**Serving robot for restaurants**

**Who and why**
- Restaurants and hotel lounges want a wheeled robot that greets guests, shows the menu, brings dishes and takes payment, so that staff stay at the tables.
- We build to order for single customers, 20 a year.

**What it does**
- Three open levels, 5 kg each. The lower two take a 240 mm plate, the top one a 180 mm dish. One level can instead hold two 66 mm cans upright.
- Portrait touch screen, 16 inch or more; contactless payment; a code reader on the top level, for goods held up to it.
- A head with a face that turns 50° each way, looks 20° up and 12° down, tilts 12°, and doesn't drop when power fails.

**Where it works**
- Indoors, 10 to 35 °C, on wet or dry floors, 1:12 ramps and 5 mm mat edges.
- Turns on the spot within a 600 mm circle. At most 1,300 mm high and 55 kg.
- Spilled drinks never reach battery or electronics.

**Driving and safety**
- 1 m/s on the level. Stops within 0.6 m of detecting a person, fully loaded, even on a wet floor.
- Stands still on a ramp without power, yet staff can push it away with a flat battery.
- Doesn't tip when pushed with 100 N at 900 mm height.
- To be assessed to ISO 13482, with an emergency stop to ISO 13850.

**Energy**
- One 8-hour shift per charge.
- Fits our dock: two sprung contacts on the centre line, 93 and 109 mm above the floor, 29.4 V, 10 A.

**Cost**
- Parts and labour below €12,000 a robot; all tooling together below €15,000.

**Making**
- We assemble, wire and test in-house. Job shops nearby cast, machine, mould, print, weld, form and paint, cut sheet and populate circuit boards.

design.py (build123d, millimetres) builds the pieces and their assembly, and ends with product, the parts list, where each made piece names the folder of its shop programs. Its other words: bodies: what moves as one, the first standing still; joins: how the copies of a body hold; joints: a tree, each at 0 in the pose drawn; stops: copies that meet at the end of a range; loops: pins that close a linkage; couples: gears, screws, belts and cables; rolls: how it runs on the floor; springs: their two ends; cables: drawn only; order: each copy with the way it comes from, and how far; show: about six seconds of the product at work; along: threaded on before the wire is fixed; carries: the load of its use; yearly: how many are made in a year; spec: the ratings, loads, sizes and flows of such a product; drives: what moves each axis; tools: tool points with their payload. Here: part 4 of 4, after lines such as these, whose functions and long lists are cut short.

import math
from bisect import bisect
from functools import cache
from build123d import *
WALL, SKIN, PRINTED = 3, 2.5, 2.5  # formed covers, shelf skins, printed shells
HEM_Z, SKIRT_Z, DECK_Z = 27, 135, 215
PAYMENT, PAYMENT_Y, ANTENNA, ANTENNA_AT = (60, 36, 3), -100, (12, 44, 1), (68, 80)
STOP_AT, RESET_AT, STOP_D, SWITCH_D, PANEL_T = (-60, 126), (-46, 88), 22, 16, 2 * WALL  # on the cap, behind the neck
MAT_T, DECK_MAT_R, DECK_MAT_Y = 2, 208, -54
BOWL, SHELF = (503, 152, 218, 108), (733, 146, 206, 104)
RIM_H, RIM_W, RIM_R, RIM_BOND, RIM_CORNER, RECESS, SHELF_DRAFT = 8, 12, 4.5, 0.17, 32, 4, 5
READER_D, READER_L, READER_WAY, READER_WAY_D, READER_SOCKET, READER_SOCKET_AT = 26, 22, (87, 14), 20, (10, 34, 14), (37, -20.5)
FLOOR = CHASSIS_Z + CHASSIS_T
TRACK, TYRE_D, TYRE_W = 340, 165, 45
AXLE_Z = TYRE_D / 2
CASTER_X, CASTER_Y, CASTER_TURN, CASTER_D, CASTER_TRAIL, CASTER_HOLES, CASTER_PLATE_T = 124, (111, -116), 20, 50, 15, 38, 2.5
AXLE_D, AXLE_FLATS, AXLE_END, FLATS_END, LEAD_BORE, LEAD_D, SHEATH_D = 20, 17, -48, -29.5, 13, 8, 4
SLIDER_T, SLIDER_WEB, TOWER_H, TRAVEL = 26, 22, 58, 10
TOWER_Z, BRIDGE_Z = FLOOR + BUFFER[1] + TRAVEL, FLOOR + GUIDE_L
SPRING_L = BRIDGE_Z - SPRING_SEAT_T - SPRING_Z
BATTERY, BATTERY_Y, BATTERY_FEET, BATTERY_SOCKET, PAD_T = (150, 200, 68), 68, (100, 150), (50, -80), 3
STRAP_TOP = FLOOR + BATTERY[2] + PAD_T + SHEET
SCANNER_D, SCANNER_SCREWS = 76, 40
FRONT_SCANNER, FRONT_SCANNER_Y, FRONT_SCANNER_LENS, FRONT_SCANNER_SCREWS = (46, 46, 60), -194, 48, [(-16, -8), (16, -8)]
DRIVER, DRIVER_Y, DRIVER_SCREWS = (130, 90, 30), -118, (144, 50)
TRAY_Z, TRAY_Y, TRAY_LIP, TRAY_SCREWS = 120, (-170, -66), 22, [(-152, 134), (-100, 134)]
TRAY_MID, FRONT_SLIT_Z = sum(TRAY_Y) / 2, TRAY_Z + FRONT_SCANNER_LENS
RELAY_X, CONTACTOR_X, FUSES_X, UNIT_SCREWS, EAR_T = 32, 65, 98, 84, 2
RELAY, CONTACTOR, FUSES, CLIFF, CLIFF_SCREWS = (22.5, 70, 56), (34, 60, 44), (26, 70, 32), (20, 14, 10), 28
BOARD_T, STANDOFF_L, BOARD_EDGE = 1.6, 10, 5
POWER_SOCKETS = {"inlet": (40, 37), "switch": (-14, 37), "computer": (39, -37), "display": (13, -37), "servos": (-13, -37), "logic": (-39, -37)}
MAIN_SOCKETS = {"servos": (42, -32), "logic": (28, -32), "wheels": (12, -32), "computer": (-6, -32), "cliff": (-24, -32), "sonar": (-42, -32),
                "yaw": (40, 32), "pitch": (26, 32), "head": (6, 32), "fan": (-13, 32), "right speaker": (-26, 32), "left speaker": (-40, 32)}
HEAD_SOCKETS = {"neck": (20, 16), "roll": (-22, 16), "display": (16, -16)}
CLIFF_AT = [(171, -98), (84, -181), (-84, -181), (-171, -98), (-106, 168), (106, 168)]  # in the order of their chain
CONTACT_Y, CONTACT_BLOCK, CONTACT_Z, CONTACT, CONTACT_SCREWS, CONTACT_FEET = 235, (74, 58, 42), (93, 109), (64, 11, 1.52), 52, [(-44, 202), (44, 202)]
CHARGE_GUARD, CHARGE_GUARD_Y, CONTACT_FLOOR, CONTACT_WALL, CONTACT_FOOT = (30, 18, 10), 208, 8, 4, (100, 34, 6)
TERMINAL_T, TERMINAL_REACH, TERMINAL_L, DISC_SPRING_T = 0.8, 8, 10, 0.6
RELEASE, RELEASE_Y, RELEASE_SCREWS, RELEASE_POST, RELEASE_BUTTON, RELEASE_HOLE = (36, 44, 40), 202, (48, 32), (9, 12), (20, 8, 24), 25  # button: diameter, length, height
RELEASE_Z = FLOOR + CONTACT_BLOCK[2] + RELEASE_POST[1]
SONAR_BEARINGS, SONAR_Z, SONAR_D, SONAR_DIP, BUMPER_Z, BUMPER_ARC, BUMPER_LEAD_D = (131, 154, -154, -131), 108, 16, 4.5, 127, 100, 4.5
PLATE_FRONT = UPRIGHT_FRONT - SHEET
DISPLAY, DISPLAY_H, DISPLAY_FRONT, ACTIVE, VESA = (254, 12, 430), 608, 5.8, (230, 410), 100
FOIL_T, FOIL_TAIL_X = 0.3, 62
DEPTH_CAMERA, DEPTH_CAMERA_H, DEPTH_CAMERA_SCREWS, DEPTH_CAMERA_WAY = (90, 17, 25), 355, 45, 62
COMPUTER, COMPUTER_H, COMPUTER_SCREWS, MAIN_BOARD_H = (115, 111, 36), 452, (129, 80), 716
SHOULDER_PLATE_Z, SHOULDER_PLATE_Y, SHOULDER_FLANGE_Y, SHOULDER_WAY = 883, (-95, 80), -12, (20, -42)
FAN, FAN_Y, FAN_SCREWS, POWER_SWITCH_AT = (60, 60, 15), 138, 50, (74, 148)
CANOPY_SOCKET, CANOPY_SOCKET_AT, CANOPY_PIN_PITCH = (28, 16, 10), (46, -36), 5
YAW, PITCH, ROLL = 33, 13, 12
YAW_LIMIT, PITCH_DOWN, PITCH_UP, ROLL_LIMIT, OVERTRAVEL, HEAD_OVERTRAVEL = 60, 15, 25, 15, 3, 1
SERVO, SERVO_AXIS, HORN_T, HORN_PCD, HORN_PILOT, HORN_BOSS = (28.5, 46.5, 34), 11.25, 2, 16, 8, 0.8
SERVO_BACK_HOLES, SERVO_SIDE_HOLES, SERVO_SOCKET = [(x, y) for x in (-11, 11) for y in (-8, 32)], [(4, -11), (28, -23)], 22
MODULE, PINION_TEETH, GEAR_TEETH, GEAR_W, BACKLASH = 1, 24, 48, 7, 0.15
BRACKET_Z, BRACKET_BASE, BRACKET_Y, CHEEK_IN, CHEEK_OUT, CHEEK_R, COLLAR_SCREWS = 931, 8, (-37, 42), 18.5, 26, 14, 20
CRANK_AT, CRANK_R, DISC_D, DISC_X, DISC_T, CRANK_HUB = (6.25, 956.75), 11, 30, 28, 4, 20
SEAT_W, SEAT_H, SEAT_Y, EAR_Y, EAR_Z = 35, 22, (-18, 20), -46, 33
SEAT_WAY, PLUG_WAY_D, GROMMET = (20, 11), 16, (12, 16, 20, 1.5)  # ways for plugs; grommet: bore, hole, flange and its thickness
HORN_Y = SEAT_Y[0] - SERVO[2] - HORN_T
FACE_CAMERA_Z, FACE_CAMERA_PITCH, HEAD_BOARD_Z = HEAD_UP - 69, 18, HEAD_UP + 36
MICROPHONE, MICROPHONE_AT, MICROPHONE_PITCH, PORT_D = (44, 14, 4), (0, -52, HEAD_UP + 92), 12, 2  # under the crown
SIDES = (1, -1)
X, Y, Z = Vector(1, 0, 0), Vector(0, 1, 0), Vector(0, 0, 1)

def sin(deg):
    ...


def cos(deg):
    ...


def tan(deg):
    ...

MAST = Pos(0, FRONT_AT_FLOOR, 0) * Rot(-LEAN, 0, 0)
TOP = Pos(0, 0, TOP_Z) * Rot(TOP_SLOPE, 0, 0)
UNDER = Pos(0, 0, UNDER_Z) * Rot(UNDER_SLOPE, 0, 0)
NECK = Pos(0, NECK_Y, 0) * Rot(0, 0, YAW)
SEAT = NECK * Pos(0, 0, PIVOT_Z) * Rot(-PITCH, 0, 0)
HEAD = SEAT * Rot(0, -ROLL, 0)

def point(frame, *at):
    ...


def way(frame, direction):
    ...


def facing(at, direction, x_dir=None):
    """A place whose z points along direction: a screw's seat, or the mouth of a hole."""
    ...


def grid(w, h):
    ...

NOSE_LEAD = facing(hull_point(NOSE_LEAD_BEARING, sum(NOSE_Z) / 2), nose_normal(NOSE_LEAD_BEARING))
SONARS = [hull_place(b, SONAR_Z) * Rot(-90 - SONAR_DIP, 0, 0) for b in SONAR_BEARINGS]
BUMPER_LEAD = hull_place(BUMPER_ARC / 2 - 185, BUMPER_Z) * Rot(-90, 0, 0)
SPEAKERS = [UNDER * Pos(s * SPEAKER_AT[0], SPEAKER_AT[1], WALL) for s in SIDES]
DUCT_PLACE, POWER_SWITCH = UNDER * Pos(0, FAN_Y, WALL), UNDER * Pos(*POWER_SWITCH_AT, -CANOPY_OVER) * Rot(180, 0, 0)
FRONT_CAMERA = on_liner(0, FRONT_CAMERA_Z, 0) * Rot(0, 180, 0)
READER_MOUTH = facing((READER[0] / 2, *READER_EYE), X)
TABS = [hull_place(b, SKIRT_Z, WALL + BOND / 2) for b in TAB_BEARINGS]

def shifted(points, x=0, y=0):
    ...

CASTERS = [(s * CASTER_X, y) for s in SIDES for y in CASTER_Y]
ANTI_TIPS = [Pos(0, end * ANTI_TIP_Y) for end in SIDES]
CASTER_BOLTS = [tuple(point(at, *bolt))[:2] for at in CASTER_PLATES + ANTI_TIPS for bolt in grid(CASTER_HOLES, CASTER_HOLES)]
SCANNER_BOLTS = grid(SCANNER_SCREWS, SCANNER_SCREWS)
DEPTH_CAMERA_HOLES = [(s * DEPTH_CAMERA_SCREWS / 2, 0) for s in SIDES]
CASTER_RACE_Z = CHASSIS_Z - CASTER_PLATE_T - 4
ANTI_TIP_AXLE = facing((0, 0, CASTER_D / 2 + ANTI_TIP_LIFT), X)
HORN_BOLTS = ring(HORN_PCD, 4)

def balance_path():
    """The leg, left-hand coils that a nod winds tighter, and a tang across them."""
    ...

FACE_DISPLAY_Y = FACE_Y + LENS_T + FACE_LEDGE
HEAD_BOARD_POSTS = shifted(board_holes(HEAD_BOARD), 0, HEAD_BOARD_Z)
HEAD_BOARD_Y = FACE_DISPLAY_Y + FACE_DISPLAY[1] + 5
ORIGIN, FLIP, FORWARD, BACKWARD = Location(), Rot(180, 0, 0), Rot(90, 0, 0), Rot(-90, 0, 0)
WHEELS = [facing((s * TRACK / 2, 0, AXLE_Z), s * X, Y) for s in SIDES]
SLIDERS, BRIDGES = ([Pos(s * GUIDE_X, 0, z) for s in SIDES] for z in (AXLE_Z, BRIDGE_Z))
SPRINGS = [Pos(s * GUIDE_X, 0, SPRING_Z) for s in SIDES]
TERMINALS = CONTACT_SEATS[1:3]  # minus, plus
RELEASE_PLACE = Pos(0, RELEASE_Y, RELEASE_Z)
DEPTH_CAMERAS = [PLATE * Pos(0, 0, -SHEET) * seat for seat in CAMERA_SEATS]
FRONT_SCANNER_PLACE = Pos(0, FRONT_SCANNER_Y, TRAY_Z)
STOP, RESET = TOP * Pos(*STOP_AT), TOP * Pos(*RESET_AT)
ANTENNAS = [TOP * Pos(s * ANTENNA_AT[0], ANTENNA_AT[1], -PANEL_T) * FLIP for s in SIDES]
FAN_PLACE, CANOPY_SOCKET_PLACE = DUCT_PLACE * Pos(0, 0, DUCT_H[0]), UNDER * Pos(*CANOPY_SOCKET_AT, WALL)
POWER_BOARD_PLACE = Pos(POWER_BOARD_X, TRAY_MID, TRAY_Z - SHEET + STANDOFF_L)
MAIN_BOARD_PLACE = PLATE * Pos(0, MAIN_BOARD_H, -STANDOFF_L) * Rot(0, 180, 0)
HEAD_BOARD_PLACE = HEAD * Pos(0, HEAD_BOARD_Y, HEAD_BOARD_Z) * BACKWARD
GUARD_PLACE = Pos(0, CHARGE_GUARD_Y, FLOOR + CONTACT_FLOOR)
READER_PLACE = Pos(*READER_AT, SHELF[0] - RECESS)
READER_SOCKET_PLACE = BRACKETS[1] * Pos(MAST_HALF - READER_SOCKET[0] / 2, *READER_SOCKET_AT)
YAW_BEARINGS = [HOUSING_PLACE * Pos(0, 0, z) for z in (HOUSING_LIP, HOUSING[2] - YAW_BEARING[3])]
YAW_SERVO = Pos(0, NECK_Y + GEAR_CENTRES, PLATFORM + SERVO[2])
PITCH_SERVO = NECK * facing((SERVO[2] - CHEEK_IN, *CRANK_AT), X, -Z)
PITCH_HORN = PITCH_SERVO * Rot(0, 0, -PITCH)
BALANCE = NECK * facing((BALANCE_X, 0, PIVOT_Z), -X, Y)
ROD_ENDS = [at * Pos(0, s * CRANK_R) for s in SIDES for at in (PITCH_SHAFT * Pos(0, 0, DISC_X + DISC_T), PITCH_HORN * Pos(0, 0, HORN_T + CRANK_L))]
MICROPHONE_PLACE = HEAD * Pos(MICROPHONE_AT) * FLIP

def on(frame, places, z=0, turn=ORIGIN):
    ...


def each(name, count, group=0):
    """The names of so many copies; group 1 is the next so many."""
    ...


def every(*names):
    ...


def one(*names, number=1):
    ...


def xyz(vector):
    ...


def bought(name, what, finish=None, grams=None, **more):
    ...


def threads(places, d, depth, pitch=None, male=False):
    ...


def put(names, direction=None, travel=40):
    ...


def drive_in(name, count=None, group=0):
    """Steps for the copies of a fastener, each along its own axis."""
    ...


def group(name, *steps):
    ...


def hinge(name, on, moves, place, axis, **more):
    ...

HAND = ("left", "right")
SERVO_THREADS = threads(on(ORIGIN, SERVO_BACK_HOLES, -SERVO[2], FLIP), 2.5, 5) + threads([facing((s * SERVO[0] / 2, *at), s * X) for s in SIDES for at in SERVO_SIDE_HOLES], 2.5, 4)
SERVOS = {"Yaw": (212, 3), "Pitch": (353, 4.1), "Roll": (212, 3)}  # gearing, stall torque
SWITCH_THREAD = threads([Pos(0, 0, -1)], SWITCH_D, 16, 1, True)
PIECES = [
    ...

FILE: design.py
    *[bought(f"{axis} servo{part}", f"smart servo 12 V, {ratio}:1, {stall} N m stall, 12-bit absolute encoder", finish, grams, threads=holes) for axis, (ratio, stall) in SERVOS.items()
      for part, finish, grams, holes in (("", "black plastic", 76, SERVO_THREADS), (" horn", "aluminium", 6, threads(on(ORIGIN, HORN_BOLTS, HORN_T), 2, 2 * HORN_T)))],
    bought("Battery", "lithium-ion battery pack 25.2 V 30 Ah with protection board, 60 A fuse at its plus pole, thermistor and CAN gauge", "blue plastic", 4300),
    bought("Wheel driver", "two-channel brushless motor driver 24 V, 2 x 15 A, 30 A peak, CAN, with stop input and terminals for the brakes", "black paint", 420),
    bought("Safety relay", "configurable two-channel safety relay 24 V (20 to 30), with inputs for a stop button, two 8k2 edges, a scanner's field, a guard switch and a monitored reset, "
           "and two instant outputs of 6 A and a delayed one, each set by itself", "yellow plastic", 150),
    bought("Brake release", "latching push-button release for two Bowden cables, 10 stroke, with a guard switch 24 V 1 A", "red plastic", 90),
    bought("Contactor", "DC contactor 50 A, coil 24 V with diode", "black plastic", 180),
    bought("Fuse block", "blade fuse block 100 A with minus bar and studs for 10 mm2, fuses 40 A, 15 A and 2 A", "black plastic", 70),
    bought("Charge guard", "ideal-diode module 40 V 15 A with fuse", "black plastic", 10),
    bought("Laser scanner", "planar laser scanner 5 V 2.5 W, 360 degrees, 25 m", "black plastic", 190, threads=threads(on(ORIGIN, SCANNER_BOLTS, 0, FLIP), 3, 7)),
    bought("Front scanner", "planar laser scanner 24 V 3 W, 10 m, with protective field outputs and USB", "black plastic", 130, threads=threads(on(ORIGIN, FRONT_SCANNER_SCREWS, 0, FLIP), 3, 7)),
    bought("Cliff sensor", "infrared distance sensor 5 V", "black plastic", 5),
    bought("Sonar", "ultrasonic sensor 5 V 40 kHz, 16 mm, with serial output of 5 V and TTL input", "black plastic", 8),
    bought("Bumper strip", "safety switching edge 8 x 4 with 8k2 end resistor, self-adhesive", "black rubber", 20, material="rubber EPDM"),
    bought("Front bumper strip", "safety switching edge 14 x 11, switching after 2, with 8k2 end resistor and end caps, self-adhesive", "#08080a rubber", 45, material="rubber EPDM"),
    bought("Computer", "small computer 19 V 30 W with fan", "dark grey paint", 560),
    bought("Touch foil", "self-adhesive capacitive touch foil 18.5 inch, for covers to 6 mm, USB 5 V", "clear", 35),
    bought("Body display", "18.5 inch display 12 V 15 W, open frame, VESA 100", "#0c0c10 plastic", 1900, threads=threads(on(ORIGIN, grid(VESA, VESA), 0, FLIP), 4, 9)),
    bought("Face display", "8 inch LED matrix display 5 V 3 W", "#08080a plastic", 150, threads=threads([facing((x, HEAD_BOARD_Y, z), Y) for x, z in HEAD_BOARD_POSTS], 3, 6)),
    bought("Depth camera", "stereo depth camera, USB 5 V 2 W", "black paint", 72, threads=threads(on(ORIGIN, DEPTH_CAMERA_HOLES, 0, FLIP), 3, 7)),
    bought("Front camera", "barrel camera 10 mm, USB 5 V", "black plastic", 8),
    bought("Face camera", "camera module with two infrared lamps, USB 5 V", "black plastic", 8),
    bought("Microphone board", "array of four microphones on a foam gasket, USB 5 V", "green plastic", 5),
    bought("Payment reader", "NFC reader module with ferrite backing, USB 5 V", "green plastic", 12),
    bought("Goods reader", "barcode reader with spring clips for a 26 mm hole, USB 5 V", "white plastic", 20),
    bought("Reader socket", "USB in-line socket on a lead, 5 V", "black plastic", 6),
    bought("Canopy socket", "keyed, latching 12-way socket 24 V 3 A with adhesive foot", "black plastic", 8),
    bought("Antenna", "adhesive Wi-Fi antenna", "black plastic", 1),
    bought("Speaker", "loudspeaker 45 mm, 8 ohm 3 W", "black plastic", 35),
    bought("Fan", "fan 60 x 15, 5 V 0.8 W, 25 m3/h, with M3 inserts", "black plastic", 35, threads=threads(on(ORIGIN, grid(FAN_SCREWS, FAN_SCREWS), 0, FLIP), 3, FAN[2])),
    bought("Stop button", "emergency stop button 22 mm, mushroom head", "red plastic", 25, threads=threads([Pos(0, 0, -1)], STOP_D, 13, 1.5, True)),
    bought("Stop contacts", "contact block for a 22 mm stop button, two opening contacts 24 V 3 A", "black plastic", 25, threads=threads([Pos(0, 0, -PANEL_T)], STOP_D, 10, 1.5)),
    bought("Power switch", "two-pole latching push switch 16 mm, 24 V 3 A", "stainless steel", 15, threads=SWITCH_THREAD),
    bought("Reset button", "momentary push switch 16 mm, 24 V 3 A", "stainless steel", 15, threads=SWITCH_THREAD),
    bought("Switch nut", "panel nut M16 x 1", "nickel", 3, threads=threads([Pos(0, 0, 3)], SWITCH_D, 3, 1)),
]

BODIES = {
    "body": [],
    **{f"{hand} slider": one("Wheel slider", "Axle clamp", "Spring seat", "Wheel stator", number=k + 1) + each("Ball bush", 2, k) + each("Axle clamp screw", 2, k) for k, hand in enumerate(HAND)},
    **{f"{hand} wheel": one("Wheel rotor", "Tyre", number=k + 1) for k, hand in enumerate(HAND)},
    **{f"caster {part} {k}": [f"Caster {part}-{k}"] for k in range(1, 5) for part in ("fork", "wheel")},
    **{f"anti-tip wheel {k}": [f"Anti-tip wheel-{k}"] for k in (1, 2)},
    "yaw pinion": one("Yaw pinion", "Yaw servo horn") + every("Pinion screw"),
    "neck": one("Neck bracket", "Yaw shaft", "Yaw circlip", "Pitch servo", "Balance spring", "Spring anchor", "Collar left", "Collar right") + each("Yaw bearing inner", 2) + each("Pitch bearing outer", 2)
    + every("Neck bracket screw", "Yaw dog pin", "Pitch stop pin", "Gate pin", "Pitch servo screw", "Collar screw"),
    "pitch crank": one("Pitch crank", "Pitch servo horn") + every("Crank screw") + [f"{name}-{k}" for name in ("Rod bearing inner", "Rod screw") for k in (2, 4)],
    **{f"rod {k + 1}": [f"Pitch rod-{k + 1}", *each("Rod bearing outer", 2, k)] for k in range(2)},
    "seat": one("Pitch seat", "Pitch shaft", "Pitch clip", "Spring arbor", "Roll servo", "Idler screw") + each("Pitch bearing inner", 2) + every("Seat set screw", "Roll stop pin", "Roll servo screw") + [f"{name}-{k}" for name in ("Rod bearing inner", "Rod screw") for k in (1, 3)],
    "head": one("Head carrier", "Roll servo horn", "Idler bush", "Face plate", "Lens tape", "Face lens", "Face display", "Head board", "Face camera", "Microphone board", "Head bezel", "Head shell")
    + every("Carrier screw", "Head board screw", "Face screw", "Head shell screw"),
}


SHELF_BRACKETS = [f"Shelf bracket {hand}-{n}" for n in (1, 2) for hand in HAND]


def joined(how, base, *names):
    return [[name, base, how] for name in names]


JOINS = [
    *[join for k in range(1, 5) for join in joined("press", f"Guide post-{k}", *one("Bump washer", "Rebound washer", number=k))],
    *[join for k in range(2) for join in joined("glue", f"Wheel slider-{k + 1}", f"Spring seat-{k + 1}", *each("Ball bush", 2, k)) + joined("glue", f"Guide bridge-{k + 1}", f"Spring seat-{k + 3}")],  # retaining compound
    *[join for k in range(2) for join in joined("glue", f"Pitch rod-{k + 1}", *each("Rod bearing outer", 2, k))],  # retaining compound
    *joined("glue", "Battery strap-1", "Battery pad-1"),
    *joined("press", "Chassis plate-1", *every("Strap pin")),
    *joined("glue", "Deck plate-1", "Deck gasket-1"),
    *joined("glue", "Deck-1", "Deck lap-1"),
    *joined("glue", "Deck hatch-1", "Grip cup-1"),
    *joined("glue", "Liner-1", *each("Root gasket", 2)),
    *joined("glue", "Shelf bracket left-2", "Reader socket-1"),
    *joined("glue", "Contact block-1", "Charge guard-1", *each("Contact sleeve", 4)),
    # Self-clinching nuts and standoffs swage the sheet into their grooves
    *joined("press", "Equipment tray-1", *every("Power board standoff", "Tray nut")),
    *joined("press", "Deck plate-1", *every("Hatch nut")),
    *[join for k, bracket in enumerate(SHELF_BRACKETS) for join in joined("press", bracket, *each("Bracket nut", 2, k))],
    *joined("press", "Display plate-1", *every("Main board standoff", "Computer nut")),
    *joined("glue", "Front shell-1", "Screen bezel-1", "Front bumper strip-1", *each("Shell lug", 6), *each("Shell block", 2)),
    *joined("glue", "Pane-1", "Screen bezel-1", "Touch foil-1"),
    *joined("glue", "Rear skirt-1", "Bumper strip-1", *each("Skirt block", 4), *each("Rim tab", 6), *each("Sonar", 4)),
    *[[f"{level} mat-1", under, "rests"] for level, under in (("Deck", "Deck-1"), ("Deck", "Deck hatch-1"), ("Bowl", "Bowl top-1"), ("Shelf", "Shelf top-1"))],  # they lift off for washing
    *joined("glue", "Canopy liner-1", "Canopy socket-1", *each("Speaker", 2)),
    *joined("glue", "Shoulder-1", "Front camera-1"),
    *joined("glue", "Cap doubler-1", "Shoulder-1", "Shoulder cap-1", "Neck ring-1", *each("Shoulder rib", 2), *each("Antenna", 2)),
    *joined("glue", "Shoulder cap-1", "Payment reader-1"),
    *joined("glue", "Neck ring-1", "Neck foot-1"),
    *joined("glue", "Bowl top-1", "Bowl underside-1", "Shelf doubler-1", *each("Cup well", 2)),
    *joined("glue", "Shelf top-1", "Shelf underside-1", "Shelf doubler-2", "Reader housing-1"),
    *joined("snap", "Reader housing-1", "Goods reader-1"),
    *joined("press", "Yaw housing-1", *every("Yaw stop pin")),
    *joined("glue", "Yaw shaft-1", *each("Yaw bearing inner", 2)),  # retaining compound
    *joined("snap", "Yaw shaft-1", "Yaw circlip-1"),
    *joined("press", "Neck bracket-1", *every("Yaw dog pin", "Pitch stop pin", "Gate pin"), *each("Pitch bearing outer", 2)),
    *joined("press", "Pitch seat-1", *every("Roll stop pin")),
    *joined("snap", "Shoulder plate-1", "Grommet-1"),
    *joined("glue", "Pitch shaft-1", *each("Pitch bearing inner", 2)),  # retaining compound
    *joined("snap", "Pitch shaft-1", "Pitch clip-1"),
    *joined("press", "Head carrier-1", "Idler bush-1"),
    *joined("glue", "Head shell-1", "Microphone board-1"),
    *joined("glue", "Face plate-1", "Lens tape-1", "Face display-1", "Face camera-1", "Head bezel-1"),
    *joined("glue", "Face lens-1", "Lens tape-1"),
]

JOINTS = [
    # The floor holds each wheel against its spring, and lets it droop only in a dip
    *[{"name": f"{hand} suspension", "type": "slide", "on": "body", "moves": f"{hand} slider", "at": xyz(point(at, 0, 0, TOWER_Z + TOWER_H / 2 - AXLE_Z)), "axis": xyz(Z), "range": [-TRAVEL, TRAVEL], "holds_by": "load"}
      for hand, at in zip(HAND, SLIDERS)],
    *[hinge(f"{hand} wheel", f"{hand} slider", f"{hand} wheel", Pos(at.position), X) for hand, at in zip(HAND, WHEELS)],
    *[hinge(f"caster swivel {k}", "body", f"caster fork {k}", Pos(x, y, CASTER_RACE_Z), Z) for k, (x, y) in enumerate(CASTERS, 1)],
    *[hinge(f"caster wheel {k}", f"caster fork {k}", f"caster wheel {k}", Pos(x, y + CASTER_TRAIL, CASTER_D / 2), X) for k, (x, y) in enumerate(CASTERS, 1)],
    *[hinge(f"anti-tip wheel {k}", "body", f"anti-tip wheel {k}", at * ANTI_TIP_AXLE, Z) for k, at in enumerate(ANTI_TIPS, 1)],
    hinge("head yaw", "body", "neck", YAW_BEARINGS[1], Z, range=[-YAW_LIMIT - YAW, YAW_LIMIT - YAW]),  # the stop pins lie 3 degrees further
    hinge("yaw pinion", "body", "yaw pinion", YAW_SERVO, Z),
    # Below level the controller takes a degree off the roll for each degree of nod; the gate pins stop the head a degree further on, with or without power.
    # The balance spring carries the head's weight, so that it stays where it is when the servos are off.
    hinge("head pitch", "neck", "seat", SEAT, -X, range=[-PITCH_DOWN - PITCH, PITCH_UP - PITCH], after={"head roll": -ROLL}),
    hinge("pitch crank", "neck", "pitch crank", PITCH_HORN, -Z),
    *[hinge(f"rod {k + 1}", "seat", f"rod {k + 1}", at, Z) for k, at in enumerate(ROD_ENDS[::2])],
    hinge("head roll", "seat", "head", HEAD, -Y, range=[-ROLL_LIMIT - ROLL, ROLL_LIMIT - ROLL]),
]

UP_MAST, UP_TOP, BEHIND, NECK_X = way(MAST, Z), way(TOP, Z), way(MAST, Y), way(NECK, X)
HEAD_BACK = way(HEAD, Y)


def wheel_steps(k):
    """Clamps a hub motor in its slider, lowers that over the posts, and shuts the spring in with the bridge."""
    n = k + 1
    its = lambda *names: one(*names, number=n)
    return [
        *group(f"slider {n}", put(its("Wheel slider")), put(each("Ball bush", 2, k), Z, 65), put(its("Spring seat"), Z, 55)),
        *group(f"wheel unit {n}", put(its("Wheel stator", "Wheel rotor", "Tyre")), put([f"@slider {n}"], Z, 100), put(its("Axle clamp"), -Z, 20), drive_in("Axle clamp screw", 2, k)),
        *group(f"bridge {n}", put(its("Guide bridge")), put([f"Spring seat-{n + 2}"], -Z, 15)),
        *put(each("Guide post", 2, k), Z, 20), *drive_in("Guide screw", 2, k), *put(each("Rebound washer", 2, k), Z, 95), *put([f"@wheel unit {n}"], Z, 170), *put(each("Bump washer", 2, k), Z, 15),
        *put(its("Suspension spring"), Z, 60), *put([f"@bridge {n}"], Z, 20), *drive_in("Bridge screw", 2, k),
    ]


def caster_screw_steps():
    """The screw over each swivel's wheel comes in from behind, and is tightened with the fork turned aside."""
    y_of = {name: y for name, (_, y) in zip(every("Caster screw"), CASTER_BOLTS)}
    over_wheels = [max(each("Caster screw", 4, k), key=y_of.get) for k in range(len(CASTERS))]
    return [{"put": over_wheels, "path": [xyz(Z * -9), xyz(Y * 28), xyz(Z * -20)]}, *put([name for name in y_of if name not in over_wheels], -Z, 16)]


ORDER = [
    # Base
    *put(["Chassis plate-1"]), *drive_in("Strap pin"),
    *[step for k in range(1, 5) for step in put(one("Caster plate", "Caster fork", "Caster wheel", number=k), -Z, 30)],
    *[step for k in (1, 2) for step in put(one("Anti-tip fork", "Anti-tip wheel", number=k), -Z, 30)], *caster_screw_steps(),
    *put(["Ballast plate-1"], -Z, 60), *put(["Ballast plate-2"], -Z, 60), *drive_in("Ballast screw"),
    *put(each("Cliff sensor", len(CLIFF_AT)), Z), *drive_in("Cliff sensor screw"),
    *wheel_steps(0), *wheel_steps(1),
    *put(one("Side frame left", "Side frame right"), Z), *drive_in("Side frame screw"),
    *put(["Wheel driver-1"], Z, 220), *drive_in("Driver screw"),
    *put(["Battery-1"], Z, 120),
    *group("strap", put(["Battery strap-1"]), put(["Laser scanner-1"], Z), drive_in("Scanner screw"), put(["Battery pad-1"], -Z, 80)),
    *put(["@strap"], Z, 100), *drive_in("Strap screw"),
    *group("contacts", put(["Contact block-1"]), put(each("Contact sleeve", 4), -Y, 65), put(each("Charge contact", 2), Y, 10), drive_in("Contact screw"),
           *[put(each(name, count), -Y, 65) for name, count in (("Ring terminal", 2), ("Contact spring washer", 4), ("Contact nut", 4), ("Charge guard", 1))], put(["Brake release-1"], Z, 20), drive_in("Release screw")),
    *put(["@contacts"], Z), *drive_in("Contact block screw"),
    *group("tray", put(["Equipment tray-1"]), put(every("Power board standoff"), -Z, 15), drive_in("Tray nut"), put(one("Power board", "Safety relay", "Contactor", "Fuse block", "Front scanner"), Z),
           drive_in("Power board screw"), drive_in("Switchgear screw"), drive_in("Front scanner screw")),
    *put(["@tray"], Z, 180), *drive_in("Tray screw"),
    *put(each("Deck post", 4), Z), *drive_in("Post screw"),
    *group("deck plate", put(["Deck plate-1"]), drive_in("Hatch nut"), put(["Deck gasket-1"], Z, 10)), *put(["@deck plate"], Z),
    # Mast
    *put(each("Upright", 2), UP_MAST, 130), *drive_in("Upright screw"),
    *group("display plate", put(["Display plate-1"]), put(every("Main board standoff"), -BEHIND, 15), drive_in("Computer nut"), put(one("Main board", "Computer"), BEHIND), drive_in("Main board screw"), drive_in("Computer screw"),
           *[put([f"Depth camera-{k}"], way(at, Z), 20) for k, at in enumerate(DEPTH_CAMERAS, 1)], drive_in("Depth camera screw")),
    *put(["@display plate"], -BEHIND, 60), *drive_in("Display plate screw"),
    *put(["Body display-1"], -BEHIND, 20), *drive_in("Display screw"),
    *group("yaw bearings", put(["Yaw housing-1"]), put(one("Yaw bearing inner", "Yaw bearing outer"), Z), put(["Yaw spacer-1"], Z), put(one("Yaw bearing inner", "Yaw bearing outer", number=2), Z, 15),
           put(each("Keeper washer", 2), Z, 10), drive_in("Keeper screw"), drive_in("Yaw stop pin"), put(["Yaw shaft-1"], Z, 50), put(["Yaw circlip-1"], -Z, 10)),
    *group("shoulder plate", put(["Shoulder plate-1"]), put(["Grommet-1"], Z, 10), put(one("Yaw servo", "Yaw servo horn"), Z), drive_in("Yaw servo screw"), put(["@yaw bearings"], Z, 50), drive_in("Yaw housing screw"),
           put(["Yaw pinion-1"], Z, 20), drive_in("Pinion screw"), put(each("Canopy wedge", 2), -Z), drive_in("Wedge screw")),
    *put(["@shoulder plate"], UP_MAST, 100), *drive_in("Shoulder plate screw"),
    *[step for k, bracket in enumerate(SHELF_BRACKETS) for step in group(f"bracket {k + 1}", put([bracket]), drive_in("Bracket nut", 2, k)) + put([f"@bracket {k + 1}"], BEHIND, 60)], *drive_in("Bracket screw"),
    # Covers
    *group("front", put(["Front shell-1"]), put(["Screen bezel-1"], BEHIND, 60), put(["Pane-1"], -BEHIND, 10), put(["Touch foil-1"], BEHIND, 60),
           put(each("Shell lug", 6), BEHIND, 40), put(each("Shell block", 2), Y, 80), put(["Front bumper strip-1"], -Y, 30)),
    *put(["@front"], -Y, 200), *drive_in("Lug screw"),
    *group("skirt", put(["Rear skirt-1"]), put(each("Skirt block", 4), Z, 70), *[put([f"Rim tab-{k}"], way(at, -Y), 10) for k, at in enumerate(TABS, 1)],
           *[put([f"Sonar-{k}"], way(at, Z), 25) for k, at in enumerate(SONARS, 1)], put(["Bumper strip-1"], Y, 30)),
    *put(["@skirt"], Y, 330), *drive_in("Skirt screw"),
    *group("deck", put(["Deck-1"]), put(["Deck lap-1"], -Y, 20)), *group("hatch", put(["Deck hatch-1"]), put(["Grip cup-1"], -Z, 20)),
    {"put": ["@deck"], "path": [xyz(UP_MAST * 85), xyz(Y * 450)]}, *drive_in("Deck screw"), *put(["@hatch"], Z), *drive_in("Hatch screw"),
    *put(each("Crossbar", 2), BEHIND, 250), *drive_in("Crossbar screw"), *put(["Reader socket-1"], -X, 20),
    *group("shoulder", put(["Shoulder-1"]), put(["Cap doubler-1"], -UP_TOP, 30), put(each("Shoulder rib", 2), -Z), put(one("Shoulder cap", "Neck ring"), UP_TOP, 10), put(["Neck foot-1"], UP_TOP, 10),
           put(["Front camera-1"], -BEHIND, 30), put(["Payment reader-1", *each("Antenna", 2)], -UP_TOP, 30), put(one("Stop button", "Reset button"), UP_TOP), put(["Stop contacts-1", "Switch nut-2"], -UP_TOP)),
    *put(["@shoulder"], Z, 90), *drive_in("Rib screw"),
    *group("liner", put(["Liner-1"]), put(each("Root gasket", 2), BEHIND, 10)),
    *put(["@liner"], Y, 260), *drive_in("Liner screw"),
    *group("canopy", put(["Canopy liner-1"]), put([*each("Speaker", 2), "Fan duct-1", "Canopy socket-1"], way(UNDER, Z)), put(["Fan-1"], way(UNDER, Z)), drive_in("Fan screw"),
           put(["Power switch-1"], way(UNDER, -Z)), put(["Switch nut-1"], way(UNDER, Z))),
    # The canopy is plugged in, through the gap over the liner, while it is still 120 out; the goods reader likewise before its shelf slides home.
    {"put": ["@canopy"], "path": [xyz(UP_TOP * -0.5), xyz(Y * 400)]}, *drive_in("Canopy screw"),
    # Shelves
    *group("bowl", put(["Bowl top-1"]), put(["Shelf doubler-1", *each("Cup well", 2)], -Z), put(["Bowl underside-1"], -Z, 60)),
    *group("shelf", put(["Shelf top-1"]), put(["Shelf doubler-2"], -Z), put(["Shelf underside-1"], -Z), put(["Reader housing-1"], Z), put(["Goods reader-1"], X, 30)),
    *put(["@bowl", "@shelf"], Y, 200), *drive_in("Shelf screw"),
    *put(one("Deck mat", "Bowl mat"), Z, 30), *put(["Shelf mat-1"], Z, 60),
    # Neck and head
    *group("neck bracket", put(["Neck bracket-1"]), drive_in("Yaw dog pin"), drive_in("Pitch stop pin"), drive_in("Gate pin"), *[put(one("Pitch bearing inner", "Pitch bearing outer", number=k + 1), s * NECK_X, 10) for k, s in enumerate(SIDES)]),
    *put(["@neck bracket"], Z), *drive_in("Neck bracket screw"),
    *put(one("Pitch servo", "Pitch servo horn"), way(NECK, Y), 60), *drive_in("Pitch servo screw"), *put(["Pitch crank-1"], NECK_X, 20), *drive_in("Crank screw"),
    *group("seat", put(["Pitch seat-1"]), drive_in("Roll stop pin"), put(one("Roll servo", "Roll servo horn"), way(SEAT, -Y)), drive_in("Roll servo screw")),
    *put(["@seat"], Z, 75), *put(["Pitch shaft-1"], NECK_X, 85), *put(["Pitch clip-1"], way(SEAT, Z), 25), *drive_in("Seat set screw"),
    *put(["Spring arbor-1"], -NECK_X, 20), *put(["Balance spring-1"], -NECK_X, 20), *put(["Spring anchor-1"], -NECK_X, 20),
    *[step for k in range(2) for step in group(f"rod {k + 1}", put([f"Pitch rod-{k + 1}"]), *[put(one("Rod bearing inner", "Rod bearing outer", number=2 * k + n), NECK_X, 10) for n in (1, 2)])],
    *put(["@rod 1", "@rod 2"], NECK_X, 10), *drive_in("Rod screw"),
    {"put": ["Head carrier-1"], "path": [xyz(HEAD_BACK * -1), xyz(way(HEAD, Z) * 70)]}, *drive_in("Carrier screw"), *put(["Idler bush-1"], HEAD_BACK, 10), *put(["Idler screw-1"], HEAD_BACK, 20),
    *put(["Collar left-1"], NECK_X, 60), *put(["Collar right-1"], -NECK_X, 60), *drive_in("Collar screw"),
    *group("face", put(["Face plate-1"]), put(["Lens tape-1"], -HEAD_BACK, 10), put(["Face lens-1"], -HEAD_BACK, 10), put(one("Face display", "Face camera", "Head bezel"), HEAD_BACK), put(["Head board-1"], HEAD_BACK, 20), drive_in("Head board screw")),
    *put(["@face"], -HEAD_BACK, 50), *drive_in("Face screw"),
    *group("head shell", put(["Head shell-1"]), put(["Microphone board-1"], way(HEAD, -Z), 20)),
    {"put": ["@head shell"], "path": [xyz(HEAD_BACK * 60), xyz(way(HEAD, Z) * 200)]}, *drive_in("Head shell screw"),
]


def cable(d, *route, finish="black rubber", start="body", bend=3.5):
    """A cable along straight runs, bent at each corner to a radius of bend diameters; a body's name in the route hands it on to that body."""
    body, corners, through = start, [], []
    for item in route:
        if isinstance(item, str):
            body = item
        else:
            corners.append((body, Vector(item)))
    ways = [(b - a).normalized() for (_, a), (_, b) in zip(corners, corners[1:])]
    for (body, at), before, after in zip(corners, [ways[0], *ways], [*ways, ways[-1]]):
        reach = bend * d * tan(before.get_angle(after) / 2)
        through += [[body, xyz(at - before * reach), xyz(before)], [body, xyz(at + after * reach), xyz(after)]] if reach > 1 else [[body, xyz(at), xyz(after)]]
    return {"d": d, "finish": finish, "through": through}


def mast(x, height, depth=45):
    return point(MAST, x, depth, height)


def plug(place, socket, rise):
    """From a board's socket straight out."""
    return [point(place, *socket, BOARD_T), point(place, *socket, BOARD_T + rise)]


def from_power(name, rise=50):
    return plug(POWER_BOARD_PLACE, POWER_SOCKETS[name], rise)


def from_main(name):
    """From a socket of the main board, and on up or down the mast."""
    x, y = MAIN_SOCKETS[name]
    return [*plug(MAIN_BOARD_PLACE, (x, y), 20), point(MAIN_BOARD_PLACE, x, y + math.copysign(28, y), BOARD_T + 20)]

def from_computer(x, end):
    """From a socket on the computer's top (1) or bottom (-1)."""
    return [mast(x, COMPUTER_H + end * (COMPUTER[1] / 2 + reach)) for reach in (-6, 22)]


def to_canopy(x):
    return [mast(x, 845, 54), (x, -82, 864)]


def up_the_neck(x, y):
    return [*to_canopy(x), (*tuple(point(NECK, x, y, 0))[:2], 871), "neck", point(NECK, x, y, BRACKET_Z - 10)]


def from_axle(s, y):
    """Out of a hub motor's bore."""
    return [*[(s * (TRACK / 2 + AXLE_END + inside), y, AXLE_Z) for inside in (10, 0)], "body"]


def through_seat(x, turn_z):
    """Up the seat's way, back under the carrier, and up again behind its shoulder, clear of the gate pins."""
    side = math.copysign(15, x)
    return ["seat", point(SEAT, x, SEAT_WAY_Y, -12), point(SEAT, x, SEAT_WAY_Y, turn_z), "head", point(HEAD, side, 22, turn_z + 1), point(HEAD, side, 22, 64)]


def wheel_lead(k):
    """Three phases of 1.5 mm2, the brake's pair, and the screened cores of encoder and Hall sensors."""
    s = SIDES[k]
    return cable(LEAD_D, *from_axle(s, (LEAD_D - LEAD_BORE) / 2 + 0.2), (s * 88, -2, 92), (s * 88, DRIVER_Y + 10, FLOOR + 15), (s * (DRIVER[0] / 2 - 6), DRIVER_Y + 10, FLOOR + 15), start=f"{HAND[k]} slider")


def brake_cable(k):
    """A Bowden cable from the brake's release lever; it keeps clear of the battery's way out."""
    s, y, z = SIDES[k], (LEAD_BORE - SHEATH_D) / 2 - 0.2, RELEASE_Z + RELEASE_BUTTON[2]
    return cable(SHEATH_D, *from_axle(s, y), (s * 88, y, AXLE_Z), (s * 88, y, 168), (s * 106, 62, 168), (s * 106, RELEASE_Y, z), (s * RELEASE[0] / 2, RELEASE_Y, z), start=f"{HAND[k]} slider", bend=8)


def cliff_lead(k, x, z=102):
    return [(CLIFF_AT[k][0] + x, CLIFF_AT[k][1], height) for height in (FLOOR + CLIFF[2], z)]


def to_canopy_socket(pin):
    """Folded twice in the top of the mast: the slack lets the canopy out by 150."""
    x = pin * CANOPY_PIN_PITCH
    folds = [mast(CANOPY_SOCKET_AT[0] + x, h, depth) for h, depth in ((800, 30), (874, 30), (874, 51), (802, 51), (802, 72), (852, 72))]
    return [*folds, *[point(CANOPY_SOCKET_PLACE, x, -CANOPY_SOCKET[1] / 2 - reach, CANOPY_SOCKET[2] / 2) for reach in (32, 0)]]


def from_canopy_socket(pin):
    """Along the canopy's floor, under the shoulder plate, to its rear room."""
    x = pin * CANOPY_PIN_PITCH
    return [*[point(CANOPY_SOCKET_PLACE, x, CANOPY_SOCKET[1] / 2 + reach, CANOPY_SOCKET[2] / 2) for reach in (0, 12)], point(UNDER, 30 + x, 70, 5), point(UNDER, 30 + x, 90, 5)]


def sonar_lead(k, x):
    return [point(SONARS[k], x, -SONAR_D / 2, -11), point(SONARS[k], x, -26, -11)]


def from_terminal(k, y):
    """Forward from a charge contact's ring terminal."""
    barrel_end = point(TERMINALS[k], TERMINAL_REACH, 0, TERMINAL_L)
    return [barrel_end, (barrel_end.X, y, barrel_end.Z)]


RED, MINUS, GREY = "red rubber", "black rubber", "grey rubber"
FUSES_TOP, CONTACTOR_TOP, RELAY_TOP = (TRAY_Z + unit[2] for unit in (FUSES, CONTACTOR, RELAY))
DRIVER_FRONT, RELAY_FRONT, RELAY_BACK, BATTERY_BACK = DRIVER_Y - DRIVER[1] / 2 + 6, TRAY_MID - RELAY[1] / 2, TRAY_MID + RELAY[1] / 2, BATTERY_Y + BATTERY[1] / 2
SEAT_WAY_Y = SEAT_Y[0] + SEAT_WAY[1] / 2

# Electrics. Each lead is tied to the frame every 150 mm and next to its plugs; the ties aren't drawn
# Dock, 29.4 V 10 A -> the two contacts, each through a brass sleeve to a ring terminal -> charge guard, whose diode leaves them dead off the dock -> battery 25.2 V.
# Battery, 60 A peak -> 60 A fuse in the pack -> two cores of 10 mm2 -> fuse block.
#   40 A fuse -> 6 mm2 -> contactor -> wheel driver, 2 x 15 A (30 A peak) -> each hub motor by one lead with its phases, Hall sensors, encoder and brake.
#   15 A fuse -> 2.5 mm2 -> power board, switched by the power switch: 19 V 3 A computer; 12 V 3 A body display; 12 V 5 A servos (each limited to 1.6 A, which gives its peak torque); 5 V 3 A boards, sensors, fan and face display.
#     Each voltage has a plug of its own kind. The converters stop under 20.9 V; before that the battery's gauge sends the robot to its dock.
#   2 A fuse -> the power switch's second pole -> safety relay, front scanner and both brakes (0.35 A each to lift, a third of it to stay lifted).
#     The relay reads the stop button's two channels, each bumper strip across its 8k2, the brake release's switch, and the front scanner's field, which reaches 0.8 m. Ramps are driven at 0.6 m/s.
#     Each of these works the driver's stop input at once; a second later the delayed output drops the contactor and the brakes, whose springs then hold the wheels, as they do when it is switched off.
#     Only the stop button opens the servos' 12 V as well. After the stop button, a strip or the brake release, only the reset button starts it again.
#     The brake release needs no current: pressed, it pulls both brakes off by their Bowden cables, so that a dead robot can be pushed.
# Computer, by USB: both scanners, depth cameras, front camera, payment and goods readers, touch foil, microphone board, whose hub serves the face camera, main board; video to the body display; two antennas.
#   The lower depth camera finds feet and stair edges from 0.17 to 2.5 m ahead; where it sees no floor the robot creeps at 0.2 m/s, and the cliff sensors stop it.
# Main board: CAN to the wheel driver, the battery's gauge and the head board, servo bus to the yaw and pitch servos, one chain of sonars, whose 5 V output it divides to 3 V, one of cliff sensors, two speakers, and the fan.
#   The fan draws air in at the hem and the scanners' slits, up the mast past display and computer, and blows it through its duct and out of the canopy's rear wall, away from the shelves.
#   Fan, speakers and power switch meet their leads in the canopy socket.
# Head board, fed through the hollow yaw shaft and the seat: roll servo and face display.
CABLES = [
    # Supply
    *[cable(6.5, *[(BATTERY_SOCKET[0] + x, BATTERY_Y + BATTERY_SOCKET[1], z) for z in (FLOOR + BATTERY[2] - 5, 176)], *[(FUSES_X + x, -92, z) for z in (176, FUSES_TOP)], finish=colour) for x, colour in ((-6, RED), (6, MINUS))],
    cable(3.5, *from_terminal(0, BATTERY_BACK)),
    cable(3.5, *from_terminal(1, 204), point(GUARD_PLACE, 11, -4, CHARGE_GUARD[2]), finish=RED, bend=3),
    cable(3.5, *[(0, y, CONTACT_Z[0]) for y in (CHARGE_GUARD_Y - CHARGE_GUARD[1] / 2, BATTERY_BACK)], finish=RED),
    cable(5, (FUSES_X + 4, -140, FUSES_TOP), (FUSES_X + 4, -140, 183), (CONTACTOR_X, -140, 183), (CONTACTOR_X, -140, CONTACTOR_TOP), finish=RED),
    cable(5, (CONTACTOR_X, TRAY_MID - CONTACTOR[1] / 2, 145), (CONTACTOR_X, -182, 145), (48, -182, FLOOR + 15), (48, DRIVER_FRONT, FLOOR + 15), finish=RED),
    cable(5, (FUSES_X, TRAY_MID - FUSES[1] / 2, 138), (FUSES_X, -190, 138), (16, -189, FLOOR + 17), (16, DRIVER_FRONT, FLOOR + 15)),
    *[cable(3.5, *[(FUSES_X, TRAY_MID - 2 * s, z) for z in (FUSES_TOP, 190 + 2 * s)], *plug(POWER_BOARD_PLACE, shifted([POWER_SOCKETS["inlet"]], -2.5 * s)[0], 61 + 2 * s)[::-1], finish=colour) for s, colour in zip(SIDES, (RED, MINUS))],
    wheel_lead(0), wheel_lead(1), brake_cable(0), brake_cable(1),
    cable(4, *from_power("computer"), mast(-15, 275, 60), *from_computer(-15, -1)[::-1]),
    cable(4, *from_power("display"), mast(-76, 300), mast(-76, DISPLAY_H), mast(-15, DISPLAY_H), mast(-15, DISPLAY_H, PLATE_FRONT)),
    cable(4, *from_power("servos", 68), (RELAY_X - 5, -148, 197), (RELAY_X - 5, -148, RELAY_TOP)),
    cable(4, (RELAY_X + 5, -148, RELAY_TOP), (RELAY_X + 5, -148, 215), mast(-85, 262, 38), mast(-85, 625, 38), *from_main("servos")[::-1]),
    cable(4, *from_power("logic"), mast(-94, 300), mast(-94, 615), *from_main("logic")[::-1]),
    cable(3, *from_power("switch", 72), mast(20, 245, 66), mast(93, 330, 35), mast(93, 740, 35), *to_canopy_socket(1)),
    *[cable(3, *from_canopy_socket(pin), point(UNDER, 32 + 5 * pin, 104, 26), *[point(POWER_SWITCH, 4 * pin - 6, y, -24) for y in (20, 7.7)], finish=colour) for pin, colour in ((1, MINUS), (2, RED))],
    # Stop circuit
    cable(3, (FUSES_X, TRAY_MID + FUSES[1] / 2, 135), (FUSES_X, -68, 135), (RELAY_X, -68, 135), (RELAY_X, RELAY_BACK, 135), finish=RED),
    cable(3, (RELAY_X, RELAY_BACK, 160), (RELAY_X, -68, 160), (CONTACTOR_X, -68, 150), (CONTACTOR_X, TRAY_MID + CONTACTOR[1] / 2, 150)),
    cable(4, (RELAY_X, RELAY_FRONT, 150), (RELAY_X, -200, 150), (RELAY_X, -200, FLOOR + 15), (-16, -200, FLOOR + 15), (-16, DRIVER_FRONT, FLOOR + 15), finish="yellow rubber"),
    cable(3, (RELAY_X, -124, RELAY_TOP), (RELAY_X, -128, 208), mast(93, 330, 42), mast(93, 750, 42), *to_canopy_socket(2), finish=RED),
    cable(3, point(RESET, -SWITCH_D / 2 * cos(70), SWITCH_D / 2 * sin(70), -22), point(STOP, 14.5 * cos(70), -14.5 * sin(70), -22), finish="yellow rubber"),
    cable(4.5, point(STOP, 0, -14.5, -22), point(STOP, 0, -30, -22), (-58, 50, 889), (-52, -76, 888.5), mast(-54, 845, 54), mast(-90, 770, 58), mast(-90, 330, 58), (RELAY_X, -140, 222), (RELAY_X, -140, RELAY_TOP), finish="yellow rubber"),
    cable(3, *[(8, y, TRAY_Z + 33) for y in (FRONT_SCANNER_Y + FRONT_SCANNER[1] / 2, -140)], (RELAY_X - RELAY[0] / 2, -140, TRAY_Z + 33), finish="yellow rubber"),
    cable(3, NOSE_LEAD.position, point(NOSE_LEAD, 0, 0, -14), (RELAY_X + 7, -196, 140), (RELAY_X + 7, RELAY_FRONT, 140), finish="yellow rubber"),
    cable(3, point(BUMPER_LEAD, 0, 0, 0.3), point(BUMPER_LEAD, 0, 0, -20), (-155, 132, 140), (-104, 112, 148), (-104, -14, 148), (-80, -60, 171), (RELAY_X - 6, -60, 171), (RELAY_X - 6, RELAY_BACK, 171), finish="yellow rubber"),
    cable(3, point(RELEASE_PLACE, -RELEASE[0] / 2, -6, 10), (-102, RELEASE_Y - 6, 142), (-104, -14, 142), (-74, -54, 171), (RELAY_X + 6, -54, 171), (RELAY_X + 6, RELAY_BACK, 171), finish="yellow rubber"),
    # Computer
    cable(4, (0, BATTERY_Y - SCANNER_D / 2, STRAP_TOP + 8), (0, -110, STRAP_TOP + 12), mast(0, 270, 60), *from_computer(0, -1)[::-1], finish=GREY),
    cable(3.5, *[point(FRONT_SCANNER_PLACE, x, 10, 23) for x in (-FRONT_SCANNER[0] / 2, -38)], (-42, -180, 195), mast(-58, 300, 42), *from_computer(-30, -1)[::-1], finish=GREY),
    cable(3.5, *[point(DEPTH_CAMERAS[0], x, 0, 8) for x in (DEPTH_CAMERA[0] / 2, DEPTH_CAMERA_WAY)], mast(DEPTH_CAMERA_WAY, 305, 46), *from_computer(15, -1)[::-1], finish=GREY),
    cable(3.5, *[mast(x, DEPTH_CAMERA_H, depth) for x, depth in ((DEPTH_CAMERA[0] / 2, 15), (DEPTH_CAMERA_WAY, 15), (DEPTH_CAMERA_WAY, 45))], *from_computer(30, -1)[::-1], finish=GREY),
    cable(0.4, *[mast(FOIL_TAIL_X, h, depth) for h, depth in ((412, 3.4), (405, 5.4), (388, 5.4), (372, 14), (360, 14), (360, 44))], *from_computer(45, -1)[::-1], finish=GREY),  # the touch foil's flat tail
    cable(4.5, *from_computer(0, 1), mast(5, DISPLAY_H), mast(5, DISPLAY_H, PLATE_FRONT), finish=GREY),
    cable(3.5, *from_computer(15, 1), mast(20, 610, 55), *from_main("computer")[::-1], finish=GREY),
    cable(3, *from_computer(-45, 1), mast(-70, 600, 60), mast(-70, 750, 60), mast(-18, 785, 60), point(FRONT_CAMERA, 0, 0, -42), point(FRONT_CAMERA, 0, 0, -24), finish=GREY),
    cable(3, *from_computer(30, 1), mast(70, 600, 60), mast(70, 735, 60), mast(20, 765, 66), mast(20, 835, 44), *[point(TOP, 20, PAYMENT_Y, -WALL - PAYMENT[2] - reach) for reach in (16, 0)], finish=GREY),
    cable(3, *from_computer(45, 1), mast(100, 610, 50), (101, -122, 720.5), (103, -91, 720.5), point(READER_SOCKET_PLACE, 0, -READER_SOCKET[1] / 2, 9), finish=GREY),
    cable(3, *[point(READER_SOCKET_PLACE, 0, READER_SOCKET[1] / 2 + reach, 9) for reach in (0, 14)], (30, -26, 715), (30, READER_WAY[1], 715), (*READER_WAY, 715), (*READER_WAY, 745),  # 130 of slack in the shelf
          *[point(READER_PLACE * READER_MOUTH, 0, 0, -READER_L - reach) for reach in (14, 0)], finish=GREY),
    *[cable(1.2, *from_computer(-15 + 3 * s, 1), mast(66 + s, 620, 52), mast(66 + s, 745, 64), mast(27 + s, 770, 70), mast(26 + s, 845, 54), (24 + s, -80, 868), (SHOULDER_WAY[0] + 5 * s, SHOULDER_WAY[1], 874), (SHOULDER_WAY[0] + 5 * s, SHOULDER_WAY[1], 892),
            (s * ANTENNA_AT[0], -18, 895), point(at, 0, 42, 3), point(at, 0, 19, 1.7)) for s, at in zip(SIDES, ANTENNAS)],
    # Main board
    cable(3.5, *from_main("wheels"), mast(-80, 570, 56), mast(-80, 300, 54), (-54, -182, 160), (-48, -182, FLOOR + 15), (-48, DRIVER_FRONT, FLOOR + 15), finish=GREY),
    cable(3.5, *[(-40, y, FLOOR + 20) for y in (DRIVER_Y + DRIVER[1] / 2, BATTERY_Y - BATTERY[1] / 2)], finish=GREY),
    cable(2.5, *from_main("sonar"), mast(86, 580, 56), mast(86, 290, 54), (86, -135, 208), (90, -70, 194), (90, -34, 160), (104, -4, 140), (104, 100, 138), *sonar_lead(0, 3)[::-1], finish=GREY),
    *[cable(2.5, *sonar_lead(k, -3), *([(s * 36, 226, 126) for s in SIDES] if k == 1 else []), *sonar_lead(k + 1, 3)[::-1], finish=GREY) for k in range(3)],
    cable(2.5, *from_main("cliff"), mast(77, 570, 56), mast(77, 300, 56), (82, -180, 175), (92, -180, 114), (136, -174, 112), *cliff_lead(0, 5, 112)[::-1], finish=GREY),
    cable(2.5, *cliff_lead(0, -5), (160, -135, 102), (128, -180, 102), *cliff_lead(1, 5)[::-1], finish=GREY),
    cable(2.5, *cliff_lead(1, -5), (55, -208, 102), (-55, -208, 102), *cliff_lead(2, 5)[::-1], finish=GREY),
    cable(2.5, *cliff_lead(2, -5), (-128, -180, 102), (-160, -135, 102), *cliff_lead(3, 5)[::-1], finish=GREY),
    cable(2.5, *cliff_lead(3, -5, 110), (-140, -176, 110), (-100, -176, 110), (-92, -70, 108), (-92, -34, 108), (-104, -4, 112), *cliff_lead(4, -5, 112)[::-1], finish=GREY),
    cable(2.5, *cliff_lead(4, 5, 104), *[(s * 56, RELEASE_Y, 125) for s in SIDES[::-1]], *cliff_lead(5, -5, 104)[::-1], finish=GREY),
    *[cable(2.5, *from_main(name), *to_canopy_socket(pin)) for pin, name in enumerate(("fan", "right speaker", "left speaker"), -2)],
    cable(2.5, *from_canopy_socket(-2), *[point(FAN_PLACE, 20, -FAN[1] / 2 - reach, 5) for reach in (11, 0)]),
    cable(2.5, *from_canopy_socket(-1)[:-1], point(UNDER, 25, 99, 4.3), point(UNDER, -30, 99, 4.3), *[point(SPEAKERS[1], r * cos(30), -r * sin(30), 14) for r in (24, 13)]),
    cable(2.5, *from_canopy_socket(0), point(UNDER, 31, 99, 9), *[point(SPEAKERS[0], -r * cos(20), -r * sin(20), 12) for r in (24, 13)]),
    cable(2.5, *from_main("yaw"), mast(-26, 790, 54), *to_canopy(-22), (-22, 78, 880), (-22, 100, 884), point(YAW_SERVO, 0, 58, 8 - SERVO[2]), point(YAW_SERVO, 0, SERVO[1] - SERVO_AXIS - 3, 8 - SERVO[2])),
    # Neck and head
    cable(2.5, *from_main("pitch"), *up_the_neck(-5.5, -7), point(NECK, -6, -7.5, 950), point(NECK, -14, -22, 957), point(NECK, -35, -20, CRANK_AT[1]),
          point(PITCH_SERVO, 0, SERVO_SOCKET, -SERVO[2] - 16), point(PITCH_SERVO, 0, SERVO_SOCKET, 3 - SERVO[2])),
    cable(5, *from_main("head"), *up_the_neck(3, -7), point(NECK, 3, -8.2, 945), point(NECK, 5, -16, 968), *through_seat(5, 21), *plug(HEAD_BOARD_PLACE, HEAD_SOCKETS["neck"], 32)[::-1], bend=3.1),
    cable(3, *from_computer(-30, 1), mast(-66, 620, 60), mast(-66, 745, 62), mast(-2, 790, 64), *up_the_neck(-1.5, -8.7), point(NECK, -1.5, -9, 945), point(NECK, -5, -16, 968), *through_seat(-6, 17),
          point(MICROPHONE_PLACE, 12, 0, 30), point(MICROPHONE_PLACE, 12, 0, MICROPHONE[2]), finish=GREY),
    cable(2.5, point(SEAT, 0, SEAT_Y[0] - 3, SERVO_SOCKET), point(SEAT, 0, 0, SERVO_SOCKET), "head", point(HEAD, -14, 19, 27), point(HEAD, -14, 19, 58), *plug(HEAD_BOARD_PLACE, HEAD_SOCKETS["roll"], 30)[::-1], start="seat"),
    cable(2.5, *plug(HEAD_BOARD_PLACE, HEAD_SOCKETS["display"], 18), *[point(HEAD, 55, HEAD_BOARD_Y + y, HEAD_BOARD_Z + 16) for y in (19, -5)], finish=GREY, start="head"),
    cable(2.5, *[point(MICROPHONE_PLACE, -12, 0, z) for z in (MICROPHONE[2], 16)], point(HEAD, -68, -50, 115), point(HEAD, -68, HORN_Y + 6, -23), point(HEAD, -16, -66, FACE_CAMERA_Z), point(HEAD, -16, FACE_DISPLAY_Y + 6, FACE_CAMERA_Z),
          finish=GREY, start="head"),
]

LOADS = [("Deck mat-1", (0, 70, DECK_Z + MAT_T)), ("Bowl mat-1", (0, 30, BOWL[0] - RECESS + MAT_T)), ("Shelf mat-1", (0, 40, SHELF[0] - RECESS + MAT_T))]

product = {
    "name": "Restaurant serving robot",
    "yearly": 20,
    "pieces": {name: entry for piece in PIECES for name, entry in piece.items()},
    "bodies": BODIES,
    "joins": JOINS,
    "joints": JOINTS,
    "stops": [{"joint": f"{hand} suspension", "at": at, "between": [f"Wheel slider-{k + 1}", f"{end} washer-{2 * k + 1}"]} for k, hand in enumerate(HAND) for at, end in ((TRAVEL, "Bump"), (-TRAVEL, "Rebound"))],
    "loops": [{"between": [f"rod {k + 1}", "pitch crank"], "at": xyz(at.position), "axis": xyz(NECK_X)} for k, at in enumerate(ROD_ENDS[1::2])],
    "couples": [{"follows": "yaw pinion", "drive": "head yaw", "ratio": -GEAR_TEETH / PINION_TEETH, "between": ["Yaw pinion-1", "Yaw shaft-1"]}],
    "springs": [{"copy": f"Suspension spring-{k + 1}", "from": ["body", xyz(point(at, 0, 0, SPRING_L))], "to": [f"{HAND[k]} slider", xyz(at.position)]} for k, at in enumerate(SPRINGS)]
    + [{"copy": "Balance spring-1", "from": ["neck", xyz(point(BALANCE, balance_path() @ 0))], "to": ["seat", xyz(point(BALANCE, balance_path() @ 1))]}],
    "rolls": {"along": [0, -1, 0], "wheels": [[f"{hand} wheel", f"Tyre-{k + 1}"] for k, hand in enumerate(HAND)] + [[f"caster wheel {k}", f"Caster wheel-{k}"] for k in range(1, 5)]},
    "drives": [
        *[{"joint": f"{hand} wheel", "by": one("Wheel stator", "Wheel rotor", number=k + 1), "rated": 4, "peak": 10, "speed": 695, "brake": True} for k, hand in enumerate(HAND)],
        {"joint": "head yaw", "by": one("Yaw servo", "Yaw servo horn"), "rated": 1.6, "peak": 3.7, "speed": 90},
        {"joint": "head pitch", "by": one("Pitch servo", "Pitch servo horn"), "rated": 1.5, "peak": 2.8, "speed": 60},
        {"joint": "head roll", "by": one("Roll servo", "Roll servo horn"), "rated": 1, "peak": 2, "speed": 60},
    ],
    "tools": [{"on": mat, "at": list(at), "payload_kg": 5} for mat, at in LOADS],
    "carries": [{"on": [mat], "newtons": 50} for mat, _ in LOADS],
    "cables": CABLES,
    "order": ORDER,
    "show": [
        {"move": {"head yaw": -YAW, "head pitch": -PITCH, "head roll": -ROLL}, "seconds": 0.8},
        {"move": {"roll": 700}, "seconds": 2},
        {"move": {"head yaw": -50 - YAW, "head pitch": 20 - PITCH, "head roll": -10 - ROLL}, "seconds": 1},
        {"move": {"head pitch": -12 - PITCH, "head roll": -ROLL}, "seconds": 0.8},
        {"move": {"head yaw": 0, "head pitch": 0, "head roll": 0}, "seconds": 1.3},
        {"move": {"roll": 0}, "seconds": 1.6},
    ],
    "spec": {"size": [476, 476, 1153], "grams": 45000, "volts": 25.2, "watts": 88, "run_hours": 8},
}
